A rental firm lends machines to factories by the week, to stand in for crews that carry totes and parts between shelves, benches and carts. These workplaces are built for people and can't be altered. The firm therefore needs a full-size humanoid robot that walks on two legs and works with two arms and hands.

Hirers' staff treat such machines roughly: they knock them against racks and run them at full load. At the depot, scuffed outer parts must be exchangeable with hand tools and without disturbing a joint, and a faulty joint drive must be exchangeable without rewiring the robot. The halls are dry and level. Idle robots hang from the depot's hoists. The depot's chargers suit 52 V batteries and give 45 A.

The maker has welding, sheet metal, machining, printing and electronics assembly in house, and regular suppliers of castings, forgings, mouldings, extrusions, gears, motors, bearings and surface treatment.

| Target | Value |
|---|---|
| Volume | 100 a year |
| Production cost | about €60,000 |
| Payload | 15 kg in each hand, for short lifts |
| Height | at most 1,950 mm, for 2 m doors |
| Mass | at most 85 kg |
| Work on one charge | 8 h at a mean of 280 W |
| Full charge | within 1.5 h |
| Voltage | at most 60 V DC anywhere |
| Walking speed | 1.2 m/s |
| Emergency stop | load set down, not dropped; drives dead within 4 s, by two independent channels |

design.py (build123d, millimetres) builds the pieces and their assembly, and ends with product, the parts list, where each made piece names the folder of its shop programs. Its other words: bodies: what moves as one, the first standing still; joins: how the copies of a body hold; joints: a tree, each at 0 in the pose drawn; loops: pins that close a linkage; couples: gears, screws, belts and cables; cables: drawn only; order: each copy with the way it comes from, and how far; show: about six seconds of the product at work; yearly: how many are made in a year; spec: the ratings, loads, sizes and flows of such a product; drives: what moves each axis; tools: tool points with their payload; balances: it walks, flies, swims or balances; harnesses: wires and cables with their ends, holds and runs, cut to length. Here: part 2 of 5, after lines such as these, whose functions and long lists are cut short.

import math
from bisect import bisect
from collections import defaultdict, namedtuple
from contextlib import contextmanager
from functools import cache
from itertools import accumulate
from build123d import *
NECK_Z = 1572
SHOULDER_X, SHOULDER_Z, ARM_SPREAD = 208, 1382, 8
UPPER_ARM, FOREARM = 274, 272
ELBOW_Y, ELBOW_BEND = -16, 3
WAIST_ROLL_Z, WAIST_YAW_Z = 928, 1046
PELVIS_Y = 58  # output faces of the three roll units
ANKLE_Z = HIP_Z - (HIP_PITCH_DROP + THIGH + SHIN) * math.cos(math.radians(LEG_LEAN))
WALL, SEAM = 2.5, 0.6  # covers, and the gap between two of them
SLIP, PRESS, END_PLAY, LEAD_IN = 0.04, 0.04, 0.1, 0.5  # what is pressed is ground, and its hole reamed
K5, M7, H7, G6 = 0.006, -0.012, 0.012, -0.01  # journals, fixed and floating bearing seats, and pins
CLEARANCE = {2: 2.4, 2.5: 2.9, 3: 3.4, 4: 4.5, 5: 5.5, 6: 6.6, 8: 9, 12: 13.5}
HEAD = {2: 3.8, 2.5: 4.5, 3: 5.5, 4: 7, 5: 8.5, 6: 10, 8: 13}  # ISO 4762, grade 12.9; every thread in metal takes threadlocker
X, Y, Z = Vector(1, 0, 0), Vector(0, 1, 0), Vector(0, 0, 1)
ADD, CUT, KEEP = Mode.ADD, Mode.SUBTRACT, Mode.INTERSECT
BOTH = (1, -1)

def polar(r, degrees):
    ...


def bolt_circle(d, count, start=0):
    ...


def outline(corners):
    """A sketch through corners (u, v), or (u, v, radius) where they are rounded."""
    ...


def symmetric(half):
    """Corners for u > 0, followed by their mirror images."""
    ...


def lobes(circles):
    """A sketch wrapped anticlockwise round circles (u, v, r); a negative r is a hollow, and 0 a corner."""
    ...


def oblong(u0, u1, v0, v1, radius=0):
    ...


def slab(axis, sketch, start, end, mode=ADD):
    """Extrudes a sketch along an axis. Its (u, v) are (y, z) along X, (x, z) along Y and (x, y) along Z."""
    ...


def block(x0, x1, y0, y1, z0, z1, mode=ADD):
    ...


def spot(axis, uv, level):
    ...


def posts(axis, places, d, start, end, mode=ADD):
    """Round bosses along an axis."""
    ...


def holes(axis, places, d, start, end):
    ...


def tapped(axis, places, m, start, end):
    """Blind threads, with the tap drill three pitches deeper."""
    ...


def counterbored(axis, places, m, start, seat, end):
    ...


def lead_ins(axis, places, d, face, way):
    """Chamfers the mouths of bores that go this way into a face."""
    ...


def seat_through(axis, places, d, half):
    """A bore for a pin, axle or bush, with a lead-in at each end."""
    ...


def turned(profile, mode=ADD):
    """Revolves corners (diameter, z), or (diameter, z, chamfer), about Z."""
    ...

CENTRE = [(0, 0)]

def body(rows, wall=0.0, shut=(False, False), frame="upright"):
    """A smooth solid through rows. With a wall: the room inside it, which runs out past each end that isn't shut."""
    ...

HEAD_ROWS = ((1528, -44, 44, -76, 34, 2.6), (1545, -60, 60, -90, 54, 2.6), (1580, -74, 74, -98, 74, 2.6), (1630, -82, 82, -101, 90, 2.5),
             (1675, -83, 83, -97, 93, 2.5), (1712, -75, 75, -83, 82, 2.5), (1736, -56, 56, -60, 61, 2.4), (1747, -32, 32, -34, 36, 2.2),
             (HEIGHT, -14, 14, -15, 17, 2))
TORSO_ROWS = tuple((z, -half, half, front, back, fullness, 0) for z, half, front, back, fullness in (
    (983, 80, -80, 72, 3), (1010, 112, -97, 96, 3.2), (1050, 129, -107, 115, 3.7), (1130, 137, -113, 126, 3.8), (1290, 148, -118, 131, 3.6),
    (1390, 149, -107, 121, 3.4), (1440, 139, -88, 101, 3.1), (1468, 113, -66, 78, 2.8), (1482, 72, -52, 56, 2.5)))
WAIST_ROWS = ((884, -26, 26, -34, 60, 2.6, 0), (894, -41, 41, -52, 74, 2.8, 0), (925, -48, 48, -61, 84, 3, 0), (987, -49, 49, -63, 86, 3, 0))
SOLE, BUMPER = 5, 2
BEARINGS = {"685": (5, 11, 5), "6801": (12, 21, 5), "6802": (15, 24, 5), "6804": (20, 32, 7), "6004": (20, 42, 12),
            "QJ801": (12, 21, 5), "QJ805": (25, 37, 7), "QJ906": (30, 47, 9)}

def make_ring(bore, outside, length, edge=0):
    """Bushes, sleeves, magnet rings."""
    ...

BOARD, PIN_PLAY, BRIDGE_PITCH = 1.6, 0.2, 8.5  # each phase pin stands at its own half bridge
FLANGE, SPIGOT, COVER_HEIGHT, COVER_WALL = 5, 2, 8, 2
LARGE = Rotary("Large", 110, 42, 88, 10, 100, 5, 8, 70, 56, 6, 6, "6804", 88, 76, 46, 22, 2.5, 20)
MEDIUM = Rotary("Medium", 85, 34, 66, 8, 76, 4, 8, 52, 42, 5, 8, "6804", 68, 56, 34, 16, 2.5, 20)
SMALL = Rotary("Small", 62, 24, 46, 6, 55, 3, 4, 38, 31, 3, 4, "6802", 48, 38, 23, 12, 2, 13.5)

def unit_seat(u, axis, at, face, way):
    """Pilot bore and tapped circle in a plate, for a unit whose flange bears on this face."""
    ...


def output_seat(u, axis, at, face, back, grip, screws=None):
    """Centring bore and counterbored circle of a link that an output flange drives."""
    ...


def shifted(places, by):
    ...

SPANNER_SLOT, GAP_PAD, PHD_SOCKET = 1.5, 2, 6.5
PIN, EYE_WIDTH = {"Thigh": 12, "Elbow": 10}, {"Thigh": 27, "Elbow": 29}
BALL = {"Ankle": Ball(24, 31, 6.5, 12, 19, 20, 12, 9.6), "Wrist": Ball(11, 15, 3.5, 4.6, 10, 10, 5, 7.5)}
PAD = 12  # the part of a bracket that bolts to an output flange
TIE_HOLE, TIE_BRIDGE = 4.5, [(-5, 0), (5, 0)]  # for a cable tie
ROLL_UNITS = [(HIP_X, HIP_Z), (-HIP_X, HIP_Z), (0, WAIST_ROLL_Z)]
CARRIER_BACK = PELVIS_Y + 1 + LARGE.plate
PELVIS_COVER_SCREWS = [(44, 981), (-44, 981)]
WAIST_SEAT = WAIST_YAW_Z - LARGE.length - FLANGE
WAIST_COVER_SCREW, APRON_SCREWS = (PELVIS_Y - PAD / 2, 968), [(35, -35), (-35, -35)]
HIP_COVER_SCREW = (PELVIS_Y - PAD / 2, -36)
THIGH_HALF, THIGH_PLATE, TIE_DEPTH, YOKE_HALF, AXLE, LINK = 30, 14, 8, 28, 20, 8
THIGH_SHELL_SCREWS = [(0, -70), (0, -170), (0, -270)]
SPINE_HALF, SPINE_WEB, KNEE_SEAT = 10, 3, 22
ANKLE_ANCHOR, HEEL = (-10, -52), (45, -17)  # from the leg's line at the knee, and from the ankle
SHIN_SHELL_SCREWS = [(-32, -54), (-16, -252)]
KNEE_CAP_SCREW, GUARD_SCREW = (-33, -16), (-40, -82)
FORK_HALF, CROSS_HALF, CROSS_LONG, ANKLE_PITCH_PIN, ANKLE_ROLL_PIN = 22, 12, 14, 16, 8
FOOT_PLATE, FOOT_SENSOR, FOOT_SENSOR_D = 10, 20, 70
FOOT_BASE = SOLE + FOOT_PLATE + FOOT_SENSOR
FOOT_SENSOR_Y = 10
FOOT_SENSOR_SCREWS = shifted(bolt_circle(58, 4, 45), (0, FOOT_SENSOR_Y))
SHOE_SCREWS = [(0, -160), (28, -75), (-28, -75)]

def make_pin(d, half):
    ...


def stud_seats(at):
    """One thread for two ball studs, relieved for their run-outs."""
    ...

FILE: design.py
def make_cross(half, long, big, small):
    """The block of a pin-and-block universal joint."""
    with BuildPart() as part:
        slab(X, oblong(-long, long, -0.72 * big, 0.72 * big, big / 4), -half, half)
        holes(X, CENTRE, big, -half, half)
        holes(Y, CENTRE, small, -long, long)
    return part.part


def make_cross_pin(d, half, small, lock=0):
    """The small pin passes through it and locks it in the block; a set screw along it may lock the small pin."""
    with BuildPart() as part:
        add(make_pin(d, half))
        holes(Y, CENTRE, small, -d, d)
        if lock:
            holes(Z, CENTRE, lock, 0, half)
    return part.part


def make_foot_bracket():
    """Two lugs for the roll pin and the heel post for the rods. Its origin is the ankle."""
    base, post = FOOT_BASE - ANKLE_Z, BALL["Ankle"].flange / 2
    with BuildPart() as part:
        slab(Z, lobes([(0, FOOT_SENSOR_Y, FOOT_SENSOR_D / 2 + 1), (0, HEEL[0] - 2, 16)]), base, base + 10)
        for s in BOTH:
            slab(Y, lobes([(0, 0, 10), (-10, base + 10, 0), (10, base + 10, 0)]), s * (CROSS_LONG + END_PLAY), s * (CROSS_LONG + 10))
        slab(X, lobes([(*HEEL, post), (HEEL[0] - post, base + 10, 0), (HEEL[0] + post, base + 10, 0)]), -SPINE_HALF, SPINE_HALF)
        block(-SPINE_HALF, SPINE_HALF, -CROSS_LONG - 1, HEEL[0], base + 10, -27)
        holes(Y, CENTRE, ANKLE_ROLL_PIN + 2, -30, 30)
        stud_seats(HEEL)
        counterbored(Z, FOOT_SENSOR_SCREWS, 6, base + 10, base + 4, base)
    return part.part


def make_force_sensor(d, height, screws, m):
    """Six-axis sensor with a fieldbus interface, tapped from both faces."""
    with BuildPart() as part:
        turned([(0, 0), (d, 0, LEAD_IN), (d, 0.7 * height), (d - 2, 0.7 * height), (d - 2, 0.75 * height), (d, 0.75 * height), (d, height, LEAD_IN), (0, height)])
        holes(Z, screws, m, 0, height)
    return part.part


def make_foot_plate():
    with BuildPart() as part:
        slab(Z, lobes([(0, -146, 28), (18, -112, 26), (14, 40, 26), (-14, 40, 26), (-18, -112, 26)]), SOLE, SOLE + FOOT_PLATE)
        slab(Z, oblong(-20, 20, -145, -40, 12), SOLE + 3, SOLE + FOOT_PLATE, CUT)
        counterbored(Z, FOOT_SENSOR_SCREWS, 6, SOLE, SOLE + 6.5, SOLE + FOOT_PLATE)
        counterbored(Z, SHOE_SCREWS, 3, SOLE, SOLE + 4, SOLE + FOOT_PLATE)
    return part.part


# ---------------------------------------------------------------- Torso, neck and head frames and their units
TORSO_HALF, TORSO_FRONT, TORSO_BACK = 94, -70, 76
TORSO_SIDE = TORSO_HALF + MEDIUM.plate
SHOULDER_FACE = TORSO_SIDE + FLANGE + MEDIUM.length
DECK, DECK_TOP, PANEL = 1427, 1433, 3
PANEL_BACK = TORSO_BACK + PANEL
BASE_SCREWS = [(y, WAIST_YAW_Z + PAD / 2) for y in (-50, 0, 50)]
DECK_SCREWS = [(s * (TORSO_HALF + 4), y) for s in BOTH for y in (-45, 50)]
PANEL_SCREWS = [(s * (TORSO_HALF + 4), z) for s in BOTH for z in (1125, 1340)]
BATTERY_SCREWS = [(0, 1110), (0, 1310)]
BATTERY_GUIDES, GUIDE_SLOT = shifted(BATTERY_SCREWS, (-20, 0)), (9.2, 8.2)  # upright slots for its shoulder screws, as the rails set its height
CHEST_SCREWS, CHEST_BOSSES = [(TORSO_FRONT + 7, z) for z in (1160, 1300)], [(s * (TORSO_SIDE + 7), z) for s in BOTH for z in (1175, 1285)]
BACK_SCREWS = [(s * (TORSO_HALF + 4), z) for s in BOTH for z in (1160, 1305)]
BELLY_SCREWS, LUMBAR_SCREWS = [(-50, 1075), (-50, 1105)], [(58, 1075), (58, 1105)]
BATTERY = (187, 158, 240)
BATTERY_AT = (TORSO_HALF - BATTERY[0] / 2, -5, 1092)  # it stands on two rails, clamped to the left side plate and free to slide in the right one
RAIL, RAIL_SCREWS = (10, 12), [(y, BATTERY_AT[2] - 6) for y in (-25, 25)]
RESISTOR_AT, RESISTOR_TIE, RESISTOR_SCREWS = (0, -54), (63, 0), [(-19.85, 10.7), (19.85, -10.7)]
BATTERY_FRONT = BATTERY_AT[1] - BATTERY[1] / 2
POWER_BOARD, POWER_Z, STANDOFF = (150, 80), 1170, 5
POWER_SCREWS = [(x, y) for x in (-70, 0, 70) for y in (-35, 35)]
COMPUTER_Z, COMPUTER_SCREWS = 1275, [(x, y) for x in (-61, 61) for y in (-25, 25)]
FAN_PLACES, FAN_SCREWS = [(50, 1380), (-50, 1380)], [(-16, -16), (16, 16)]
STOP_AT, STOP_SCREWS = (0, 1385), [(-19, 0), (19, 0)]
LIGHT_LEAD, GROMMET, LIGHT_SCREWS = (0, 1342), 12, [(-12, 1292), (12, 1292)]
PANEL_TIE_X, PANEL_TIES, DECK_TIES = 80, (1232, 1335), [(44, 48), (-52, 52)]
INLET_FACE, INLET_SCREWS = 104, [(x, WAIST_YAW_Z + PAD / 2) for x in (-56, -16)]
CHARGE_AT, CHARGE_SCREWS, CHARGE_BODY, BUTTON_AT = (-50, 1067), [(-16, 0), (16, 0)], (11.5, 6), (-18, 1067)
LIFTING_EYES = [(84, 0), (-84, 0)]
LENS_Z, LENS_PITCH, CAMERA_BAR_Y = 1442, 56, -50
CAMERA_SCREWS, IMU_AT = [(-30, 0), (30, 0)], (-50, 5)
IMU_SCREWS = [(0, -10), (0, 10)]
SERVO, SERVO_NOSE, HORN = (34, 58, 44), 14, 3
SERVO_SCREWS, SERVO_END_SCREWS = [(x, y) for x in (-13, 13) for y in (16, 38)], [(0, -14), (0, 14)]
HORN_SCREWS = bolt_circle(18, 4, 45)
NECK_FOOT = DECK_TOP + SERVO[2] + HORN
NECK_GAP, NECK_HALF, NECK_BASE = SERVO[2] / 2 + HORN, 36, 9.2
HEAD_SHELF = NECK_Z + SERVO[1] - SERVO_NOSE
JAW_SCREW, HELMET_SCREWS = (-20, HEAD_SHELF + 4), [(s * 24, HEAD_SHELF + 4) for s in BOTH]
DEPTH_CAMERA_Y = -66


def make_torso_base():
    top = WAIST_YAW_Z + PAD
    with BuildPart() as part:
        slab(Z, oblong(-TORSO_HALF, TORSO_HALF, TORSO_FRONT, TORSO_BACK, 6), WAIST_YAW_Z, top)
        output_seat(LARGE, Z, (0, 0), WAIST_YAW_Z, top, 6)
        tapped(Y, INLET_SCREWS, 3, TORSO_BACK, TORSO_BACK - 7)
        tapped(Z, shifted(RESISTOR_SCREWS, RESISTOR_AT), 3, top, top - 7)
        holes(Z, shifted(TIE_BRIDGE, RESISTOR_TIE), TIE_HOLE, WAIST_YAW_Z, top)
        for s in BOTH:
            slab(Z, oblong(s * 42, s * 74, -60, 66, 11), WAIST_YAW_Z + 5, top, CUT)
            tapped(X, BASE_SCREWS, 6, s * TORSO_HALF, s * (TORSO_HALF - 14))
    return part.part


def make_torso_side():
    """The same plate serves on both sides, so all its holes go through."""
    t = MEDIUM.plate
    with BuildPart() as part:
        slab(X, outline([(TORSO_FRONT, WAIST_YAW_Z), (TORSO_BACK, WAIST_YAW_Z), (TORSO_BACK, DECK, 18), (TORSO_FRONT, DECK, 18)]), -t / 2, t / 2)
        for low in (1125, 1218):
            slab(X, oblong(-40, 48, low, low + 78, 14), -t, t, CUT)
        holes(X, [(0, SHOULDER_Z)], MEDIUM.body + 0.1, -t, t)
        holes(X, shifted(MEDIUM.mount, (0, SHOULDER_Z)) + CHEST_SCREWS + BELLY_SCREWS + LUMBAR_SCREWS, 4, -t, t)
        holes(X, BASE_SCREWS + BATTERY_SCREWS, CLEARANCE[6], -t, t)
        holes(X, RAIL_SCREWS, CLEARANCE[4], -t, t)
        with BuildSketch(Plane.YZ):
            with Locations(BATTERY_GUIDES):
                SlotOverall(*GUIDE_SLOT, rotation=90)
        extrude(amount=t, both=True, mode=CUT)
        tapped(Z, [(0, y) for _, y in DECK_SCREWS[:2]], 4, DECK, DECK - 12)
        tapped(Y, [(0, z) for _, z in PANEL_SCREWS[:2] + BACK_SCREWS[:2]], 4, TORSO_BACK, TORSO_BACK - 9)
    return part.part


def make_shoulder_deck():
    with BuildPart() as part:
        slab(Z, oblong(-TORSO_SIDE - 4, TORSO_SIDE + 4, -60, 62, 10), DECK, DECK_TOP)
        holes(Z, DECK_SCREWS, CLEARANCE[4], DECK, DECK_TOP)
        holes(Z, SERVO_SCREWS + shifted(CAMERA_SCREWS, (0, CAMERA_BAR_Y)) + shifted(IMU_SCREWS, IMU_AT), CLEARANCE[3], DECK, DECK_TOP)
        holes(Z, LIFTING_EYES, CLEARANCE[8], DECK, DECK_TOP)
        holes(Z, CENTRE, 28, DECK, DECK_TOP)
        holes(Z, [(x + 5 * s, y) for x, y in DECK_TIES for s in BOTH], 4, DECK, DECK_TOP)
    return part.part


def make_electronics_panel():
    with BuildPart() as part:
        slab(Y, outline(symmetric([(TORSO_SIDE + 3, 1116, 5), (TORSO_SIDE + 3, 1134, 5), (TORSO_HALF - 4, 1148, 5), (TORSO_HALF - 4, 1317, 5),
                                   (TORSO_SIDE + 3, 1331, 5), (TORSO_SIDE + 3, 1350, 5), (74, 1404, 5)])), TORSO_BACK, PANEL_BACK)
        holes(Y, FAN_PLACES, 36, TORSO_BACK, PANEL_BACK)
        holes(Y, [LIGHT_LEAD], GROMMET, TORSO_BACK, PANEL_BACK)
        holes(Y, [(s * (PANEL_TIE_X + w), z) for s in BOTH for w in (5, -5, -15) for z in PANEL_TIES], 4, TORSO_BACK, PANEL_BACK)
        holes(Y, PANEL_SCREWS, CLEARANCE[4], TORSO_BACK, PANEL_BACK)
        holes(Y, [*shifted(POWER_SCREWS, (0, POWER_Z)), *shifted(COMPUTER_SCREWS, (0, COMPUTER_Z)), *shifted(STOP_SCREWS, STOP_AT),
                  *(p for at in FAN_PLACES for p in shifted(FAN_SCREWS, at))], 3, TORSO_BACK, PANEL_BACK)
    return part.part


def make_battery():
    """14 cells in series, with its protection board, main switch, fuses and thermistors inside."""
    w, d, h = BATTERY
    with BuildPart() as part:
        slab(Z, oblong(-w / 2, w / 2, -d / 2, d / 2, 12), 0, h)
        for s in BOTH:
            holes(X, battery_inserts(s), 6, s * w / 2, s * (w / 2 - 12))
        holes(Y, light_inserts(), 3, -d / 2, 7 - d / 2)
    return part.part


def light_inserts():
    return shifted(LIGHT_SCREWS, (-BATTERY_AT[0], -BATTERY_AT[2]))


def battery_inserts(side):
    return shifted(BATTERY_SCREWS if side > 0 else BATTERY_GUIDES, (-BATTERY_AT[1], -BATTERY_AT[2]))


def make_battery_rail():
    """The pack slides in over its sloping end."""
    (width, height), top = RAIL, BATTERY_AT[2]
    with BuildPart() as part:
        slab(X, outline(symmetric([(68, top - height), (68, top - 2), (60, top)])), TORSO_HALF - width, TORSO_HALF)
        holes(X, RAIL_SCREWS, 4, TORSO_HALF - width, TORSO_HALF)
    return part.part


def make_brake_resistor():
    """Size RH-50. The torso base is its heat sink."""
    with BuildPart() as part:
        block(-25, 25, -14.5, 14.5, 0, 2)
        slab(X, outline(symmetric([(7.5, 2), (7.5, 15.5, 4)])), -25, 25)
        holes(Z, RESISTOR_SCREWS, CLEARANCE[3], 0, 2)
    return part.part


def make_inlet_bracket():
    """Holds charge socket and power button behind a window, so that no cable hangs on the cover."""
    (w, h), left, right = CHARGE_BODY, CHARGE_AT[0] - 24, BUTTON_AT[0] + 10
    with BuildPart() as part:
        block(left, right, TORSO_BACK, INLET_FACE, WAIST_YAW_Z + 1, WAIST_YAW_Z + PAD - 1)
        block(left, right, INLET_FACE - 4, INLET_FACE, WAIST_YAW_Z + 1, CHARGE_AT[1] + 12)
        counterbored(Y, INLET_SCREWS, 3, INLET_FACE, TORSO_BACK + 6, TORSO_BACK)
        slab(Y, Pos(CHARGE_AT) * oblong(-w - 0.3, w + 0.3, -h - 0.3, h + 0.3), INLET_FACE - 4, INLET_FACE, CUT)
        holes(Y, shifted(CHARGE_SCREWS, CHARGE_AT), CLEARANCE[3], INLET_FACE - 4, INLET_FACE)
        holes(Y, [BUTTON_AT], 8.4, INLET_FACE - 4, INLET_FACE)
    return part.part


def make_charge_socket():
    """XT90, with nuts in its flange."""
    w, h = CHARGE_BODY
    with BuildPart() as part:
        slab(Z, oblong(-20.5, 20.5, -8, 8, 4), -4, 0)
        slab(Z, oblong(-w, w, -h, h, 2), -12, 9)
        holes(Z, [(-5.5, 0), (5.5, 0)], 4.5, -2, 9)
        holes(Z, CHARGE_SCREWS, 3, -4, 0)
    return part.part


def make_power_button():
    with BuildPart() as part:
        turned([(0, -19), (6, -19), (6, -14), (8, -14), (8, 0), (11.5, 0), (11.5, 2, 1), (5, 2), (5, 4), (0, 4)])
    return part.part


def make_power_board():
    w, h = POWER_BOARD
    with BuildPart() as part:
        block(-w / 2, w / 2, -h / 2, h / 2, 0, BOARD)
        holes(Z, POWER_SCREWS, 3.2, 0, BOARD)
    return part.part


def make_computer():
    with BuildPart() as part:
        slab(Z, oblong(-67, 67, -36, 36, 4), 0, 3)
        slab(Z, oblong(-55, 55, -36, 36, 4), 3, 34)
        for x in range(-45, 46, 10):
            block(x - 3, x + 3, -36, 36, 25, 34, CUT)
        holes(Z, COMPUTER_SCREWS, CLEARANCE[3], 0, 3)
    return part.part


def make_fan():
    with BuildPart() as part:
        slab(Z, oblong(-20, 20, -20, 20, 3), 0, 10)
        holes(Z, CENTRE, 38, 0, 10)
        posts(Z, CENTRE, 20, 0, 9)
        for turn in range(0, 180, 60):
            slab(Z, Rot(0, 0, turn) * oblong(-19.5, 19.5, -1, 1), 0, 8)
        holes(Z, FAN_SCREWS, CLEARANCE[3], 0, 10)
    return part.part


def make_stop_button():
    with BuildPart() as part:
        slab(Z, oblong(-24, 24, -14, 14, 4), 0, 3)
        turned([(0, 3), (26, 3), (26, 36), (18, 36), (18, 42), (30, 42), (30, 54, 4), (0, 54)])
        holes(Z, STOP_SCREWS, CLEARANCE[3], 0, 3)
    return part.part


def make_lifting_eye():
    with BuildPart() as part:
        turned([(0, -16), (8, -16), (8, 0), (14, 0), (14, 46), (8, 50), (0, 50)])
        with Locations((0, 0, 61)):
            Torus(12, 3.5, rotation=(0, 90, 0))
    return part.part


def make_camera_bar():
    """Three fisheye cameras."""
    with BuildPart() as part:
        slab(Z, oblong(-66, 66, -8, 8, 3), 0, 17)
        for x, reach in ((-LENS_PITCH, 35), (0, 37), (LENS_PITCH, 35)):
            posts(Y, [(x, LENS_Z - DECK_TOP)], 11, 0, -reach)
        holes(Z, CAMERA_SCREWS, 3, 0, 7)
    return part.part


def make_inertial_unit():
    with BuildPart() as part:
        slab(Z, oblong(-12, 12, -16, 16, 2), 0, 12)
        holes(Z, IMU_SCREWS, 3, 0, 7)
    return part.part


def make_depth_camera():
    with BuildPart() as part:
        slab(Y, oblong(-45, 45, 0, 25, 8), -12, 12)
        holes(Y, [(x, 12.5) for x in (-32, -12, 14, 32)], 9, -12, -11)
        holes(Z, CAMERA_SCREWS, 3, 0, 7)
    return part.part


def make_servo_case():
    """About its output axis Z, with the middle of the case at z = 0."""
    w, length, h = SERVO
    with BuildPart() as part:
        slab(Z, oblong(-w / 2, w / 2, -SERVO_NOSE, length - SERVO_NOSE, 3), -h / 2, h / 2)
        holes(Z, CENTRE, 10 + SLIP, -h / 2, h / 2)
        holes(Z, SERVO_SCREWS, 3, -h / 2, 6 - h / 2)
        holes(Y, SERVO_END_SCREWS, 3, length - SERVO_NOSE, length - SERVO_NOSE - 6)
    return part.part


def make_servo_output():
    """Horn and idler."""
    h = SERVO[2] / 2 + END_PLAY
    with BuildPart() as part:
        turned([(0, -NECK_GAP), (26, -NECK_GAP), (26, -h), (10, -h), (10, h), (26, h), (26, NECK_GAP), (0, NECK_GAP)])
        holes(Z, HORN_SCREWS, 2.5, -NECK_GAP, NECK_GAP)
    return part.part


def make_neck_fork():
    with BuildPart() as part:
        slab(X, lobes([(0, NECK_Z, 14), (-14, NECK_FOOT, 0), (14, NECK_FOOT, 0)]), -NECK_HALF, NECK_HALF)
        slab(Y, oblong(-NECK_GAP, NECK_GAP, NECK_FOOT + NECK_BASE, NECK_Z + 40, 9), -20, 20, CUT)
        holes(Z, HORN_SCREWS, CLEARANCE[2.5], NECK_FOOT, NECK_FOOT + NECK_BASE)
        for s in BOTH:
            counterbored(X, shifted(HORN_SCREWS, (0, NECK_Z)), 2.5, s * NECK_HALF, s * (NECK_GAP + 7.2), s * NECK_GAP)
    return part.part


def make_head_plate():
    with BuildPart() as part:
        slab(Z, outline(symmetric([(40, -74, 6), (62, -32), (62, -8), (34, 22, 8), (34, 50)])), HEAD_SHELF, HEAD_SHELF + 8)
        for front in (-48, 12):
            slab(Z, oblong(-18, 18, front, front + 26, 8), HEAD_SHELF, HEAD_SHELF + 8, CUT)
        holes(Z, [(z, x) for x, z in SERVO_END_SCREWS] + shifted(CAMERA_SCREWS, (0, DEPTH_CAMERA_Y)), CLEARANCE[3], HEAD_SHELF, HEAD_SHELF + 8)
        tapped(Y, HELMET_SCREWS, 3, 50, 43)
        for s in BOTH:
            tapped(X, [JAW_SCREW], 3, s * 62, s * 55)
    return part.part


# ---------------------------------------------------------------- Arm frames
ARM_PAD, ROLL_FACE, ARM_YAW_DROP, FOREARM_DROP = 10, 40, 54, 54
YOKE_ROOT, YOKE_R = SHOULDER_FACE - SHOULDER_X, 28
YOKE_COVER_SCREWS, ROOT_SCREW = [(-36, 20), (-36, -20)], (YOKE_ROOT + 5.5, 0)
SHELF_SCREWS = [p for p in MEDIUM.output if p[1] > -15]
CAP_SCREW = (-9, 5 - ARM_YAW_DROP)
ARM_SEAT = -ARM_YAW_DROP - MEDIUM.length - FLANGE
ARM_HALF, ARM_PLATE, ARM_HUB = 39, 5, 8
ARM_RING_PINS, ARM_RING_SCREWS, ARM_SCREW_GRIP = [(s * 25, ARM_SEAT - 7) for s in BOTH], [(s * 15, ARM_SEAT - 15) for s in BOTH], 3.5
ELBOW, ELBOW_ANCHOR, ELBOW_LEVER = (ELBOW_Y, -UPPER_ARM), (56, -112), (18, 19)
ELBOW_HALF, ELBOW_R = 37, 35
ELBOW_SLOT = EYE_WIDTH["Elbow"] / 2 + END_PLAY
ANCHOR_LOCK, ELBOW_LOCK, WRIST_LOCK = ELBOW_SLOT + 4, 26, -10.8  # x of the set screws on the pins
ARM_SHELL_SCREWS, CHEEK_SCREWS, SHROUD_SCREW = [(4, -140), (4, -210)], [(0, 21), (0, -21)], (-7, -226)
FOREARM_SEAT = -FOREARM_DROP - SMALL.length - FLANGE
FOREARM_HALF, FOREARM_ROOT, FOREARM_RING, FOREARM_PAD = 8, 12, 26, 32
FOREARM_SPINE_SCREWS = [(s * 7, FOREARM_SEAT - drop) for s in BOTH for drop in (5, FOREARM_RING - 5)]
FOREARM_SHELL_SCREWS = [(0, FOREARM_SEAT - drop) for drop in (6, FOREARM_RING - 6)]
WRIST_ANCHOR, WRIST_LEVER = (16, -153), (17, 0)  # (x, z) from the elbow's level, and from the wrist
WRIST_RAM_Y = FOREARM_HALF + BALL["Wrist"].height
WRIST_HALF, WRIST_CROSS, WRIST_LONG, WRIST_PITCH_PIN, WRIST_YAW_PIN = FOREARM_ROOT, 7, 8, 9, 4
HAND_SENSOR_D, HAND_SENSOR, WRIST_BASE = 40, 12, -24
HAND_SENSOR_SCREWS = bolt_circle(32, 4, 45)


def make_shoulder_yoke():
    """From the pitch output round the back of the shoulder to the roll output. Its origin is where the two axes cross."""
    inside, back = YOKE_ROOT + ARM_PAD, ROLL_FACE + ARM_PAD
    with BuildPart() as part:
        slab(X, lobes([(0, 0, YOKE_R), (back, -YOKE_R, 0), (back, YOKE_R, 0)]), YOKE_ROOT, inside)
        slab(Y, lobes([(0, 0, YOKE_R), (inside, YOKE_R, 0), (inside, -YOKE_R, 0)]), ROLL_FACE, back)
        output_seat(MEDIUM, X, (0, 0), YOKE_ROOT, inside, 4.5)
        output_seat(MEDIUM, Y, (0, 0), ROLL_FACE, back, 4.5)
        holes(Y, [(inside + 10, 0)], 18, ROLL_FACE, back)
        holes(Y, YOKE_COVER_SCREWS, 3, ROLL_FACE, back)
        tapped(Y, [ROOT_SCREW], 3, -29, -21)
    return part.part


def make_shoulder_bracket():
    """Carries the roll unit; the arm hangs from its shelf by the yaw output."""
    face, shelf = ROLL_FACE - 1 - MEDIUM.plate, ARM_PAD - ARM_YAW_DROP
    with BuildPart() as part:
        slab(Y, lobes([(0, 0, MEDIUM.d / 2), (-36, shelf, 0), (-36, -ARM_YAW_DROP, 0), (36, -ARM_YAW_DROP, 0), (36, shelf, 0)]), face, ROLL_FACE - 1)
        slab(Z, outline([(-36, -28, 16), (36, -28, 16), (36, face), (-36, face)]), -ARM_YAW_DROP, shelf)
        unit_seat(MEDIUM, Y, (0, 0), face, 1)
        output_seat(MEDIUM, Z, (0, 0), -ARM_YAW_DROP, shelf, 4.5, SHELF_SCREWS)
        block(-11, 11, -30, 0, 2 - ARM_YAW_DROP, shelf, CUT)  # the cable's way out, under the roll unit
        for s in BOTH:
            tapped(X, [CAP_SCREW], 3, s * 36, s * 29)
    return part.part


def make_arm_ring():
    """Holds the yaw unit between the arm's plates; the clevis behind takes the elbow actuator."""
    low, ear = ARM_SEAT - 14, ELBOW_SLOT + 8
    with BuildPart() as part:
        slab(Z, outline(symmetric([(22, -42), (ARM_HALF, -30), (ARM_HALF, 30), (ear, 42, 9), (ear, 70), (ELBOW_SLOT, 70), (ELBOW_SLOT, 39, 5.5)])), low - 20, ARM_SEAT)
        slab(X, lobes([(50, ARM_SEAT, 0), (-50, ARM_SEAT, 0), (-50, low, 0), (36, low - 9, -9), (*ELBOW_ANCHOR, 9)]), -ARM_HALF, ARM_HALF, KEEP)
        block(-ARM_HALF, ARM_HALF, -21, 21, low - 8, low)
        holes(X, ARM_RING_SCREWS, 5, -ARM_HALF, ARM_HALF)
        holes(Y, [(ANCHOR_LOCK, ELBOW_ANCHOR[1])], 3, ELBOW_ANCHOR[0], 70)
        holes(X, ARM_RING_PINS, 6, -ARM_HALF, ARM_HALF)
        holes(X, [ELBOW_ANCHOR], PIN["Elbow"], -ear, ear)
        holes(Z, CENTRE, MEDIUM.body + 0.1, low - 8, ARM_SEAT)
        tapped(Z, MEDIUM.mount, MEDIUM.m, ARM_SEAT, ARM_SEAT - 7)
    return part.part


def make_arm_plate(side):
    inside = side * ARM_HALF
    with BuildPart() as part:
        slab(X, lobes([(25, ARM_SEAT - 7, 6.5), (-25, ARM_SEAT - 7, 6.5), (-44, -222, -30), (*ELBOW, 25), (22, -215, 0)]), inside, inside + side * ARM_PLATE)
        posts(X, [ELBOW], 50, inside, inside + side * ARM_HUB)
        slab(X, oblong(-9, 15, -200, -150, 9), inside, inside + side * ARM_HUB, CUT)
        holes(X, [ELBOW], BEARINGS["6804"][1] + M7, inside, inside + side * BEARINGS["6804"][2])
        holes(X, [ELBOW], 28, inside, inside + side * ARM_HUB)
        lead_ins(X, [ELBOW], BEARINGS["6804"][1] + M7, inside, side)
        counterbored(X, ARM_RING_SCREWS, 5, inside + side * ARM_PLATE, inside + side * ARM_SCREW_GRIP, inside)
        holes(X, ARM_RING_PINS, 6, inside, inside + side * ARM_PLATE)
        holes(X, [SHROUD_SCREW], CLEARANCE[3], inside, inside + side * ARM_HUB)
        holes(X, ARM_SHELL_SCREWS + shifted(CHEEK_SCREWS, ELBOW), 3, inside, inside + side * ARM_HUB)
    return part.part


def make_elbow_block():
    """The barrel of the elbow, about its axis; the forearm's roll output bolts under it."""
    middle = -ELBOW_Y
    with BuildPart() as part:
        slab(X, lobes([(0, 0, ELBOW_R), (middle - 24, -FOREARM_DROP, 0), (middle + 22, -FOREARM_DROP, 0)]), -ELBOW_HALF, ELBOW_HALF)
        slab(Y, oblong(-ELBOW_SLOT, ELBOW_SLOT, -42, 60, 8.5), -50, 50, CUT)
        with BuildSketch(mode=Mode.PRIVATE) as pocket:
            SlotArc(Edge.make_three_point_arc(polar(23, 105), polar(23, 225), polar(23, 350)), 17)
        for s in BOTH:
            slab(X, pocket.sketch, s * ELBOW_HALF, s * (ELBOW_SLOT + 4), CUT)
        seat_through(X, CENTRE, AXLE, ELBOW_HALF)
        seat_through(X, [ELBOW_LEVER], PIN["Elbow"], ELBOW_HALF)
        holes(Y, [(ELBOW_LOCK, ELBOW_LEVER[1])], 4, ELBOW_LEVER[0], ELBOW_R)
        holes(Y, [(ELBOW_LOCK, ELBOW_LEVER[1])], 6, ELBOW_LEVER[0] + 9, ELBOW_R)
        output_seat(SMALL, Z, (0, middle), -FOREARM_DROP, -20, 6)
    return part.part


def make_forearm_ring():
    """Holds the roll unit; the spine's root lies in its groove."""
    low, cheek = FOREARM_SEAT - FOREARM_RING, FOREARM_ROOT + 4
    with BuildPart() as part:
        slab(Z, lobes([(0, 0, SMALL.d / 2), (-35, cheek, 0), (-35, -cheek, 0), (0, 0, SMALL.d / 2), (34, -10, 0), (34, 10, 0)]), low, FOREARM_SEAT)
        block(-40, -FOREARM_PAD, -FOREARM_ROOT - SLIP, FOREARM_ROOT + SLIP, low, FOREARM_SEAT, CUT)
        holes(Z, CENTRE, SMALL.body + 0.1, low, FOREARM_SEAT)
        tapped(Z, SMALL.mount, SMALL.m, FOREARM_SEAT, FOREARM_SEAT - 6)
        tapped(X, FOREARM_SHELL_SCREWS, 3, 34, 27)
        holes(X, FOREARM_SPINE_SCREWS, 4, -FOREARM_PAD, -20)
    return part.part


def make_forearm_spine():
    """Runs down the palm side to the wrist's fork; its tab carries both wrist actuators."""
    x, z = WRIST_ANCHOR
    with BuildPart() as part:
        slab(Y, lobes([(-FOREARM_PAD, FOREARM_SEAT, 0), (-42, FOREARM_SEAT, 0), (-42, -125, 0), (-24, -190, 0), (-24, -222, 0), (-16.6, 7 - FOREARM, -9), (0, -FOREARM, 7.5), (2, -240, -9),
                       (-1, z - 13, -7), (x, z, 6), (-14, z + 16, -10), (-FOREARM_PAD, -112, 0)]), -WRIST_HALF, WRIST_HALF)
        for s in BOTH:
            block(-50, 30, s * FOREARM_HALF, s * WRIST_HALF, 28 - FOREARM, FOREARM_SEAT - FOREARM_RING - 3, CUT)
        slab(X, oblong(-WRIST_CROSS - END_PLAY, WRIST_CROSS + END_PLAY, -FOREARM - 20, 18 - FOREARM, 4.5), -40, 20, CUT)
        seat_through(Y, [(0, -FOREARM)], WRIST_PITCH_PIN + 2, WRIST_HALF)
        holes(Y, [WRIST_ANCHOR], BALL["Wrist"].m, -WRIST_HALF, WRIST_HALF)
        counterbored(X, FOREARM_SPINE_SCREWS, 4, -42, -38, -FOREARM_PAD)
        tapped(X, [(0, -118)], 3, -42, -35)
        tapped(X, [(0, -206)], 3, -24, -17)
    return part.part


def make_wrist_yoke():
    top, post = WRIST_BASE + 7, 4.5
    with BuildPart() as part:
        posts(Z, CENTRE, HAND_SENSOR_D + 6, WRIST_BASE, top)
        for s in BOTH:
            slab(X, lobes([(0, 0, 5), *symmetric([(-FOREARM_HALF, -10, 0), (-FOREARM_HALF, top, 0)])]), s * (WRIST_LONG + END_PLAY), s * (WRIST_LONG + 5))
        slab(Y, oblong(WRIST_LONG + 5, WRIST_LEVER[0] + post, top, post), -FOREARM_HALF, FOREARM_HALF)
        holes(X, CENTRE, WRIST_YAW_PIN, -20, WRIST_LONG + 4.5)
        holes(Y, [(WRIST_LOCK, 0)], 2, 0, FOREARM_HALF)
        holes(Y, [WRIST_LEVER], BALL["Wrist"].m, -FOREARM_HALF, FOREARM_HALF)
        counterbored(Z, HAND_SENSOR_SCREWS, 3, top, WRIST_BASE + 3, WRIST_BASE)
    return part.part


# ---------------------------------------------------------------- The hand: its origin is the wrist, and the palm faces -x
PALM_TOP, KNUCKLE_Z, FINGER_PITCH, FINGER_CURL = WRIST_BASE - HAND_SENSOR, -128, 20.5, 50
FINGER_Y = [(k - 1.5) * FINGER_PITCH for k in range(4)]
FINGER_HALF, FINGER_R, PHALANX, FINGER_PIN, PIN_SEAT = 8, 8, 36, 3, 2.9  # the pins are pressed in, and drive out for a change of ropes
ROPE, TENDON_R, SPOOL_R, LANE, NIPPLE = 0.8, 5, 4.4, 0.9, 6  # three ropes of braided UHMWPE, 900 N each, lie side by side on a root pulley
PULLEY, FINGER_TIP, GRIP_PAD = 3 * LANE, (-8, -37), (12, 8, 1)
PAD_SEATS = (Pos(0, 0, -17) * Rot(0, -90, 0) * Pos(0, 0, FINGER_R - 0.5), Pos(FINGER_TIP[0], 0, FINGER_TIP[1]) * Rot(0, -66, 0) * Pos(6, 0, 5.5))
FINGER_ANCHOR, THUMB_ANCHOR = 8.5, 7  # x of the holes behind which the coupling ropes are knotted
THUMB_AT, THUMB_Z, THUMB_OUT, THUMB_TURN = (-26, -32), -66, 18, 70
PALM_ROWS = ((-119, -17, 16, -43, 43, 5), (-95, -18, 17, -44, 44, 4.5), (-66, -18, 19, -38, 37, 4.2), (PALM_TOP, -20, 20, -23, 23, 3.4))
PALM_SPLIT = 5
FINGER_DRIVES = [((-25 + 18 * k, -108), Y, Z) for k in range(4)] + [((-14, -57), -Z, Y), ((-14, -69.5), Z, Y)]
DRIVE_X, DRIVE_LENGTH = -6, 32
HAND_SCREWS = [(-30, -78), (30, -72)]


@cache
def hand_hollow():
    with BuildPart() as room:
        add(body(PALM_ROWS, 2, (True, True)))
        block(-30, DRIVE_X - 6, -50, 50, -130, PALM_TOP - 10, CUT)
        block(-30, DRIVE_X - 2, -50, 50, -130, FINGER_DRIVES[0][0][1] - 6, CUT)  # this ledge takes the ropes' pull on the motors
        block(-30, 30, -50, 50, PALM_TOP - 3, PALM_TOP, CUT)
        holes(X, HAND_SCREWS, 8, -30, 30)
    with BuildPart() as part:
        add(body(PALM_ROWS))
        add(room.part, mode=CUT)
    return part.part


@cache
def make_palm():
    with BuildPart() as part:
        add(hand_hollow())
        block(PALM_SPLIT, 30, -50, 50, -115, PALM_TOP - 8, CUT)
        for k in range(5):
            y, half = (k - 2) * FINGER_PITCH, FINGER_PITCH / 2 - FINGER_HALF - 0.25
            slab(Y, lobes([(0, KNUCKLE_Z, 6), (6, -118, 0), (-8, -118, 0)]), y - half, y + half)
        for s in BOTH:
            slab(Z, lobes([(*THUMB_AT, 6), (-13, -27, 0), (-15, -12, 0)]), THUMB_Z + s * (FINGER_R + 0.25), THUMB_Z + s * (FINGER_R + 4.5))
        holes(Y, [(0, KNUCKLE_Z)], PIN_SEAT, -50, 50)
        holes(Z, [THUMB_AT], PIN_SEAT, THUMB_Z - 15, THUMB_Z + 15)
        holes(Z, [(s * TENDON_R, y) for s in BOTH for y in FINGER_Y], 3, -120, -114)
        holes(Z, [(FINGER_ANCHOR, y) for y in FINGER_Y], 2, -120, -116)
        holes(X, [(-20, THUMB_Z)], 11, -25, DRIVE_X - 5)
        holes(Z, HAND_SENSOR_SCREWS, CLEARANCE[3], PALM_TOP, PALM_TOP - 4)
        holes(Z, HAND_SENSOR_SCREWS, 6, PALM_TOP - 3, -120)  # for the screws and their driver
        holes(Z, [(2, 0)], 9, PALM_TOP, PALM_TOP - 4)
        holes(X, HAND_SCREWS, 2.3, PALM_SPLIT, PALM_SPLIT - 9)
    return part.part


@cache
def make_hand_back():
    with BuildPart() as part:
        add(hand_hollow())
        block(PALM_SPLIT, 30, -50, 50, -114.7, PALM_TOP - 8.3, KEEP)
        counterbored(X, HAND_SCREWS, 3, 30, PALM_SPLIT + 2.5, PALM_SPLIT)
    return part.part


def pulley_groove(channel):
    """Takes a pulley round the root pin, and has a seat for the stopper knot of its rope."""
    with BuildSketch(mode=Mode.PRIVATE) as groove:
        add(oblong(-10, 10, -4, 10))
        add(oblong(-6.2, 6.2, -channel, 0, 3))
    slab(Y, groove.sketch, -(PULLEY + END_PLAY) / 2, (PULLEY + END_PLAY) / 2, CUT)
    holes(Y, [(0, -NIPPLE)], 3, -10, 10)


def make_tendon_pulley():
    """Bonded into a phalanx, it takes the ropes' pressure and is the joint's bearing."""
    return make_ring(FINGER_PIN + 0.1, 2 * TENDON_R - ROPE, PULLEY)


def make_grip_pad(play=0):
    length, width, height = GRIP_PAD
    with BuildPart(mode=Mode.PRIVATE) as part:
        slab(Z, oblong(-length / 2 - play, length / 2 + play, -width / 2 - play, width / 2 + play, 2), 0, height)
    return part.part


def make_proximal_phalanx():
    """About its root pin, along Y. The two coupling ropes cross inside it."""
    with BuildPart() as part:
        slab(Y, lobes([(0, 0, FINGER_R), (0, -PHALANX, FINGER_R)]), -FINGER_HALF, FINGER_HALF)
        fillet(part.edges().filter_by(Plane.XZ), 3)
        block(-10, 10, -3.75, 3.75, -PHALANX - 10, 8.5 - PHALANX, CUT)
        holes(Y, CENTRE, FINGER_PIN + 0.2, -10, 10)
        holes(Y, [(0, -PHALANX)], PIN_SEAT, -10, 10)
        pulley_groove(PHALANX)
        add(PAD_SEATS[0] * make_grip_pad(0.1), mode=CUT)
    return part.part


def make_distal_phalanx():
    """Middle and end bone in one, with a fixed bend."""
    with BuildPart() as part:
        slab(Y, lobes([(0, 0, 7.5), (-17.5, -19, -10), (*FINGER_TIP, 6), (0, -22, 7.5)]), -FINGER_HALF, FINGER_HALF)
        fillet(part.edges().filter_by(Plane.XZ), 3)
        for s in BOTH:
            block(-12, 12, s * 3.5, s * 10, -8.5, 10, CUT)
        holes(Y, CENTRE, FINGER_PIN + 0.2, -10, 10)
        pulley_groove(NIPPLE + 1)
        add(PAD_SEATS[1] * make_grip_pad(0.1), mode=CUT)
    return part.part


def make_thumb_base():
    """Turns about Z; the thumb's root pin lies THUMB_OUT along X."""
    cheek, hub = FINGER_HALF + 0.25, 2 * TENDON_R - ROPE
    with BuildPart() as part:
        slab(Z, lobes([(0, 0, 6.5), (9, -cheek - 3, 0), (THUMB_OUT + 7, -cheek - 3, 0), (THUMB_OUT + 7, cheek + 3, 0), (9, cheek + 3, 0)]), -FINGER_R, FINGER_R)
        fillet(part.edges().filter_by(Axis.Y).group_by(Axis.X)[-1], 6)
        block(THUMB_OUT - 8.5, 40, -cheek, cheek, -10, 10, CUT)
        holes(Z, CENTRE, FINGER_PIN + 0.2, -10, 10)
        holes(Y, [(THUMB_OUT, 0)], PIN_SEAT, -15, 15)
        for s in BOTH:
            turned([(hub, s * 2), (22, s * 2), (22, s * 6), (hub, s * 6)], CUT)  # the ropes' grooves
        holes(Z, [(THUMB_ANCHOR, 0)], 2, -10, 10)
    return part.part

def make_finger_motor():
    """The spool stands on z = 0, and the motor lies along X."""
    with BuildPart() as part:
        block(-6, 8, -6, 6, -10, 0)
        slab(X, oblong(-6, 6, -10, 0, 4), 8, DRIVE_LENGTH - 6)
        turned([(0, 0), (3 + SLIP, 0), (3 + SLIP, -3), (9, -3), (9, -6), (0, -6)], CUT)
    return part.part


def make_tendon_spool():
    """Its two halves, for flexor and extensor, are turned against each other and clamped to tension the ropes; drawn as one"""
    core, flange = 2 * SPOOL_R - ROPE, 11
    with BuildPart() as part:
        turned([(0, -5.95), (8.9, -5.95), (8.9, -3.05), (3, -3.05), (3, 0.5), (flange, 0.5), (flange, 1.3), (core, 1.3), (core, 4.7), (flange, 4.7), (flange, 5.5), (0, 5.5)])
    return part.part


def make_hand_controller():
    """Lies on the six motors, whose tags are soldered to it."""
    with BuildPart() as part:
        slab(X, outline(symmetric([(20, -50), (20, -84), (33, -84), (33, -100)])), 0, BOARD)
        block(BOARD, BOARD + 5, -3, 3, -65 - PHD_SOCKET, -65)
        block(BOARD, BOARD + 1.5, -24, 24, -96, -87)
    return part.part


# ---------------------------------------------------------------- Covers, cut from the skin
FAR, BOSS_FLOOR, DRAFT = 240, 4, 0.7
FALL = FAR * math.tan(math.radians(DRAFT))
Moulding = namedtuple("Moulding", "outside room openings")
Fixing = namedtuple("Fixing", "axis spots face way m")  # bosses that stand on a frame's face
FIXINGS = {
    "Back cover": [Fixing(Y, BACK_SCREWS, TORSO_BACK, 1, 4)],
    "Belly": [Fixing(X, BELLY_SCREWS, s * TORSO_SIDE, s, 4) for s in BOTH],
    "Lumbar cover": [Fixing(X, LUMBAR_SCREWS, s * TORSO_SIDE, s, 4) for s in BOTH],
    "Jaw": [Fixing(X, [JAW_SCREW], s * 62, s, 3) for s in BOTH],
    "Helmet": [Fixing(Y, HELMET_SCREWS, 50, 1, 3)],
    "Pelvis cover": [Fixing(Y, PELVIS_COVER_SCREWS, CARRIER_BACK, 1, 4)],
    "Waist apron": [Fixing(Z, APRON_SCREWS, WAIST_SEAT - PAD, -1, 3)],
    "Waist cover": [Fixing(X, [WAIST_COVER_SCREW], s * 36, s, 3) for s in BOTH],
    "Hip cover": [Fixing(X, [HIP_COVER_SCREW], s * 37, s, 3) for s in BOTH],
    "shoulder cap": [Fixing(X, [CAP_SCREW], 36, 1, 3)],
    "armpit cover": [Fixing(X, [CAP_SCREW], -36, -1, 3)],
    "Yoke cover": [Fixing(Y, YOKE_COVER_SCREWS, ROLL_FACE + ARM_PAD, 1, 3)],
    "outer arm shell": [Fixing(X, ARM_SHELL_SCREWS, ARM_HALF + ARM_PLATE, 1, 3)],
    "inner arm shell": [Fixing(X, ARM_SHELL_SCREWS, -ARM_HALF - ARM_PLATE, -1, 3)],
    "outer forearm shell": [Fixing(X, FOREARM_SHELL_SCREWS, 34, 1, 3)],
    "inner forearm shell": [Fixing(X, [(0, -118)], -42, -1, 3), Fixing(X, [(0, -206)], -24, -1, 3)],
    "outer thigh shell": [Fixing(X, THIGH_SHELL_SCREWS, THIGH_HALF + THIGH_PLATE, 1, 4)],
    "inner thigh shell": [Fixing(X, THIGH_SHELL_SCREWS, -THIGH_HALF - THIGH_PLATE, -1, 4)],
    "outer shin shell": [Fixing(X, SHIN_SHELL_SCREWS, SPINE_HALF, 1, 4)],
    "inner shin shell": [Fixing(X, SHIN_SHELL_SCREWS, -SPINE_HALF, -1, 4)],
    "Knee cap": [Fixing(X, [KNEE_CAP_SCREW], s * SPINE_HALF, s, 3) for s in BOTH],
    "Shin guard": [Fixing(X, [GUARD_SCREW], s * SPINE_HALF, s, 3) for s in BOTH],
}
# Edges and seams, seen from the front as (x, z) or from the side as (y, z)
ARMHOLE, LIGHT_STRIP, LUMBAR_TOP, PELVIS_BACK = 122, 7, 1129, 180
NOTCH = [(38, 1190, 10), (68, 1134, 16), (FAR, 1122)]
LIGHT_BAR = (14, 1254, 1330)
BELLY_FOLDS = ((1146, 46, 9), (1122, 92, 9), (1104, 100, 12), (1084, 104, 16))  # height in the middle, half width, and rise to the ends
CHIN = [(38, 1550), (38, 1556), (24, 1566, 6)]
KNEE_PANEL, TOE_BUMPER = [(27, -44, 6), (23, 14, 6)], [(19, SOLE), (13, 19, 5)]
HELMET_Y, CROWN_Y, CROWN_Z = 32, 16, 1727
VISOR_EDGE = [(-FAR, 1558), (-66, 1558, 14), (-44, 1625, 60), (-46, 1700, 20), (-22, CROWN_Z, 12), (HELMET_Y, CROWN_Z)]
ARM_SEAM = [(0, -300), (-2, -120), (-6, -56), (-6, 0)]
FOREARM_SEAM = [(2, -300), (-4, -150), (-2, 0)]
THIGH_NECK = [(-FAR, -46), (-58, -50), (-26, -94, 14), (38, -76, 26), (54, 8, 60)]
THIGH_RIM = [(0, -97), (46, -84, 30), (63, 4, 60), (88, 66), (72, 66), (43, 12, 60), (30, -68, 22), (0, -78)]
SHIN_SEAM = [(2, -400), (2, -300), (-2, -215, 80), (-22, -160, 40), (-24, -92), (0, -84), (0, 0)]
GUARD_EDGE = [(-90, -56), (-40, -56), (-40, -64), (-20, -68), (-30, -98, 12), (-90, -102)]
CAP_SEAM = [(-FAR, -14), (-48, -14), (-14, -38, 20), (-4, -60)]


def pegs(covers, over_head, start, draft=0):
    """The bosses round the screws of these covers, or the wells in them."""
    spots = [((HEAD[f.m] + over_head) / 2, Plane(spot(f.axis, p, f.face + f.way * start), z_dir=f.axis * f.way)) for c in covers for f in FIXINGS[c] for p in f.spots]
    return [Solid.make_cone(r, r + FAR * math.tan(math.radians(draft)), FAR, at) if draft else Solid.make_cylinder(r, FAR, at) for r, at in spots]


def screw_holes(covers):
    return [Solid.make_cylinder(CLEARANCE[f.m] / 2, BOSS_FLOOR, Plane(spot(f.axis, p, f.face), z_dir=f.axis * f.way)) for c in covers for f in FIXINGS[c] for p in f.spots]


def hollow(skin, room, *covers):
    """Adds a skin less its room, with the screw bosses of these covers."""
    add(skin, clean=False)
    for tools in (room.cut(*pegs(covers, 5, 0)), pegs(covers, 1, BOSS_FLOOR), screw_holes(covers)):
        add(tools, mode=CUT, clean=False)


def drafted(sketch, axis, start, end):
    """An opening of a moulding, as wide as its sketch at the start and narrower toward the end."""
    plane = Plane.YZ.offset(start) if axis == X else Plane.XZ.offset(-start)
    way = axis * (end - start)
    return [Solid.extrude_taper(face if face.normal_at().dot(way) > 0 else -face, way, DRAFT) for face in (plane * sketch).faces()]


def with_wells(skin, room, openings, cover):
    return Moulding(skin.cut(*pegs([cover], 2, BOSS_FLOOR, DRAFT)), room.cut(*pegs([cover], 6, 0, DRAFT)).fuse(*screw_holes([cover])), openings)


def make_moulded(form):
    with BuildPart() as part:
        add(form.outside, clean=False)
        for tool in (form.room, *form.openings):
            add(tool, mode=CUT, clean=False)
    return part.part


def prism(axis, corners, start=-FAR, end=FAR):
    with BuildPart(mode=Mode.PRIVATE) as solid:
        slab(axis, outline(corners), start, end)
    return solid.part


def ribbed(rows, ribs, height=2, frame="upright"):
    """A skin with raised bands, whose outlines are seen from the side."""
    with BuildPart(mode=Mode.PRIVATE) as prisms:
        for rib in ribs:
            slab(X, rib, -FAR, FAR)
    with BuildPart(mode=Mode.PRIVATE) as skin:
        add(body(rows, -height, frame=frame))
        add(prisms.part, mode=KEEP, clean=False)
        add(body(rows, frame=frame), clean=False)
    return skin.part


def beside(seam, side):
    """Keeps what lies outside (1) or inside (-1) of a seam that runs up a limb."""
    corners = [(c[0] + side * SEAM / 2, c[1] - side * SEAM / 2, *c[2:]) for c in seam]
    slab(Y, outline([*corners, (corners[-1][0], FAR), (side * FAR, FAR), (side * FAR, corners[0][1])]), -FAR, FAR, KEEP)


def below_chest(lift):
    """All that lies under the chest's lower edge, lifted."""
    return drafted(outline(symmetric([*((c[0], c[1] + lift, *c[2:]) for c in NOTCH), (FAR, 900)])), Y, 1, -140)


def torso_openings():
    """Armholes, neck and lifting eyes lie on the seam."""
    return [*(Solid.make_cylinder(ARMHOLE / 2, 60, Plane((s * 110, 0, SHOULDER_Z), z_dir=X * s)) for s in BOTH),
            *(Solid.make_cylinder(d / 2, 40, Plane((*at, 1460))) for d, at in ((82, (0, 0)), *((16, eye) for eye in LIFTING_EYES)))]


def above_roof(depth):
    """The top of the torso falls away from the seam."""
    top = TORSO_ROWS[-1][0] - 0.5 - depth
    return prism(X, [(-FAR, top - FALL), (0, top), (FAR, top - FALL), (FAR, 1600), (-FAR, 1600)])


@cache
def torso_room():
    return body(TORSO_ROWS, WALL, (False, True)).cut(above_roof(WALL))


@cache
def midriff_hollow():
    with BuildPart() as part:
        hollow(body(TORSO_ROWS), body(TORSO_ROWS, WALL, (False, True)), "Belly", "Lumbar cover")
        block(-FAR, FAR, -FAR, FAR, WAIST_YAW_Z, 1200, KEEP)
    return part.part


def light_bar_outline(play=0):
    width, low, high = LIGHT_BAR
    return oblong(-width / 2 - play, width / 2 + play, low - play, high + play, 5)


@cache
def chest_form():
    """Its four bosses take tapping screws from behind."""
    bosses = [b for at in CHEST_BOSSES for b in drafted(Pos(at) * Circle(4.3), Y, TORSO_FRONT - 50, TORSO_FRONT)]
    pins = [p for at in CHEST_BOSSES for p in drafted(Pos(at) * Circle(1.85), Y, TORSO_FRONT + 1, TORSO_FRONT - 51)]
    lenses = Sketch([(Pos(k * LENS_PITCH, LENS_Z) * Circle(6.3)).face() for k in (-1, 0, 1)])
    return Moulding(body(TORSO_ROWS).cut(above_roof(0)), torso_room().cut(*(boss.cut(pin) for boss, pin in zip(bosses, pins))),
                    [*torso_openings(), *below_chest(LIGHT_STRIP), *drafted(lenses, Y, -70, -100), *drafted(light_bar_outline(0.5), Y, -110, -125)])


@cache
def back_form():
    openings = [*torso_openings(), *drafted(oblong(-FAR, FAR, 900, LUMBAR_TOP + 2), Y, -1, 140), *drafted(Pos(STOP_AT) * Circle(16.2), Y, 105, 135),
                *drafted(vents(range(1362, 1400, 9)), Y, 105, 135)]
    return with_wells(body(TORSO_ROWS).cut(above_roof(0)), torso_room(), openings, "Back cover")


def make_torso_half(form, side):
    with BuildPart() as part:
        add(make_moulded(form), clean=False)
        block(-FAR, FAR, side * SEAM / 2, side * FAR, 900, 1500, KEEP)
    return part.part


def make_chest_rail():
    """Screwed to a side plate, it takes the chest's screws. It is the same either way up."""
    low, high = CHEST_SCREWS[0][1] - 8, CHEST_SCREWS[1][1] + 8
    with BuildPart() as part:
        slab(X, oblong(TORSO_FRONT, TORSO_FRONT + 14, low, high, 4), TORSO_SIDE, TORSO_SIDE + 13)
        counterbored(X, CHEST_SCREWS, 4, FAR, TORSO_SIDE + BOSS_FLOOR, TORSO_SIDE)
        holes(Y, CHEST_BOSSES, CLEARANCE[4], -FAR, 0)
    return part.part


def make_light_strip():
    with BuildPart() as part:
        add(body(TORSO_ROWS))
        add(body(TORSO_ROWS, LIGHT_STRIP + 2), mode=CUT, clean=False)
        add(below_chest(LIGHT_STRIP - 0.05), mode=KEEP, clean=False)
        add(below_chest(SEAM), mode=CUT, clean=False)
        block(-FAR, FAR, -SEAM / 2, FAR, 900, 1500, CUT)
    return part.part


def make_light_bar():
    with BuildPart() as part:
        slab(Y, light_bar_outline(), BATTERY_FRONT, -118)
        slab(Y, lobes([(*at, 4) for at in LIGHT_SCREWS]), BATTERY_FRONT, BATTERY_FRONT - 3)
        holes(Y, LIGHT_SCREWS, CLEARANCE[3], BATTERY_FRONT, BATTERY_FRONT - 3)
    return part.part


def make_belly():
    """Four folds run across it."""
    with BuildPart(mode=Mode.PRIVATE) as folds:
        for z, half, rise in BELLY_FOLDS:
            with BuildSketch(mode=Mode.PRIVATE) as fold:
                SlotArc(Edge.make_three_point_arc((-half, z + rise), (0, z), (half, z + rise)), 4)
            slab(Y, fold.sketch, -FAR, 0)
        add(body(TORSO_ROWS, 1), mode=CUT, clean=False)
    with BuildPart() as part:
        add(midriff_hollow(), clean=False)
        add(below_chest(0), mode=KEEP, clean=False)
        block(-FAR, FAR, -SEAM / 2, FAR, 900, 1500, CUT)
        add(folds.part, mode=CUT, clean=False)
    return part.part


def make_waist_apron():
    """The foot of the belly stays with the waist when the torso turns."""
    with BuildPart(mode=Mode.PRIVATE) as share:
        slab(X, outline([(-FAR, 900), (-60, 900), (-60, 1036, 12), (-30, WAIST_YAW_Z - 4), (-30, WAIST_YAW_Z - 2 * SEAM), (-FAR, WAIST_YAW_Z - 2 * SEAM)]), -FAR, FAR)
        block(-41, 41, -70, -28, 900, WAIST_SEAT - PAD)
    with BuildPart() as part:
        hollow(body(TORSO_ROWS), body(TORSO_ROWS, WALL, (True, True)), "Waist apron")
        add(share.part, mode=KEEP)
        holes(Z, CENTRE, LARGE.body + 1, 900, WAIST_SEAT)
    return part.part


def vents(rows):
    return Sketch([oblong(x - 20, x + 20, z - 2.2, z + 2.2, 1.5).face() for x, _ in FAN_PLACES for z in rows])


def make_lumbar_cover():
    with BuildPart() as part:
        add(midriff_hollow(), clean=False)
        block(-FAR, FAR, SEAM / 2, FAR, 900, LUMBAR_TOP, KEEP)
        slab(Y, vents(range(1089, 1119, 9)), 90, FAR, CUT)
        slab(Y, oblong(CHARGE_AT[0] - 22, BUTTON_AT[0] + 8, CHARGE_AT[1] - 10, CHARGE_AT[1] + 10, 4), 90, FAR, CUT)
    return part.part


def make_collar():
    top = TORSO_ROWS[-1][0]
    with BuildPart() as part:
        turned([(79, top - 3), (98, top - 3), (98, top + 1.5), (90, top + 5), (83, top + 13), (79, top + 13)])
        add(above_roof(0), mode=KEEP)
        block(-FAR, FAR, -0.05, FAR, top - 5, top + 20, CUT)
    return part.part


@cache
def head_hollow():
    with BuildPart() as part:
        hollow(body(HEAD_ROWS), body(HEAD_ROWS, WALL, (False, True)), "Jaw", "Helmet")
        slab(Z, oblong(-NECK_HALF - 2, NECK_HALF + 2, -44, 46, 6), 1500, 1550, CUT)
    return part.part


def visor_outline(gap):
    return outline([*((c[0] + gap, c[1] - gap, *c[2:]) for c in VISOR_EDGE), (HELMET_Y + gap, 1800), (-FAR, 1800)])


def visor_share(gap):
    """What the visor takes of the head; the chin rises into it."""
    with BuildPart(mode=Mode.PRIVATE) as share:
        slab(X, visor_outline(gap), -FAR, FAR)
        slab(Y, Pos(0, -gap) * outline(symmetric(CHIN)), -FAR, 0, CUT)
    return share.part


def make_visor():
    """Its black tint lets the depth camera's infrared through."""
    with BuildPart() as part:
        add(head_hollow())
        add(visor_share(0), mode=KEEP, clean=False)
        block(-FAR, FAR, CROWN_Y, FAR, 1500, 1800, CUT)
    return part.part


def make_jaw():
    """The band round chin and cheeks, to which the visor is bonded."""
    with BuildPart() as part:
        add(head_hollow())
        block(-FAR, FAR, -FAR, HELMET_Y, 1500, 1740, KEEP)
        add(visor_share(0.05), mode=CUT, clean=False)
    return part.part


def make_helmet():
    with BuildPart() as part:
        add(head_hollow())
        slab(X, Pos(SEAM, SEAM) * outline([(HELMET_Y, 1500), (FAR, 1500), (FAR, 1800), (CROWN_Y, 1800), (CROWN_Y, CROWN_Z), (HELMET_Y, CROWN_Z)]), -FAR, FAR, KEEP)
    return part.part


@cache
def pelvis_form():
    def skin(inset, steps):
        return Solid.make_loft([(Plane.XZ.offset(-y) * lobes([(*at, r - inset) for at in ROLL_UNITS])).wire() for y, r in steps])

    steps = [(CARRIER_BACK, 61), (95, 60), (120, 58), (145, 53.5), (166, 46), (PELVIS_BACK, 36)]
    return with_wells(skin(0, steps), skin(WALL, [*steps[:-2], (165, 46), (PELVIS_BACK - WALL, 37)]), [], "Pelvis cover")


def make_waist_cover():
    with BuildPart() as part:
        hollow(ribbed(WAIST_ROWS, [oblong(-FAR, 30, z, z + 16) for z in (912, 948)]), body(WAIST_ROWS, WALL, (True, False)), "Waist cover")
        block(-FAR, FAR, PELVIS_Y - 0.3, FAR, 800, 1000, CUT)
        block(-FAR, FAR, -FAR, FAR, TORSO_ROWS[0][0] - SEAM, 1000, CUT)
        slab(Y, lobes([(0, WAIST_ROLL_Z, 36.3), (36, 1000, 0), (-36, 1000, 0)]), 20, FAR, CUT)
    return part.part
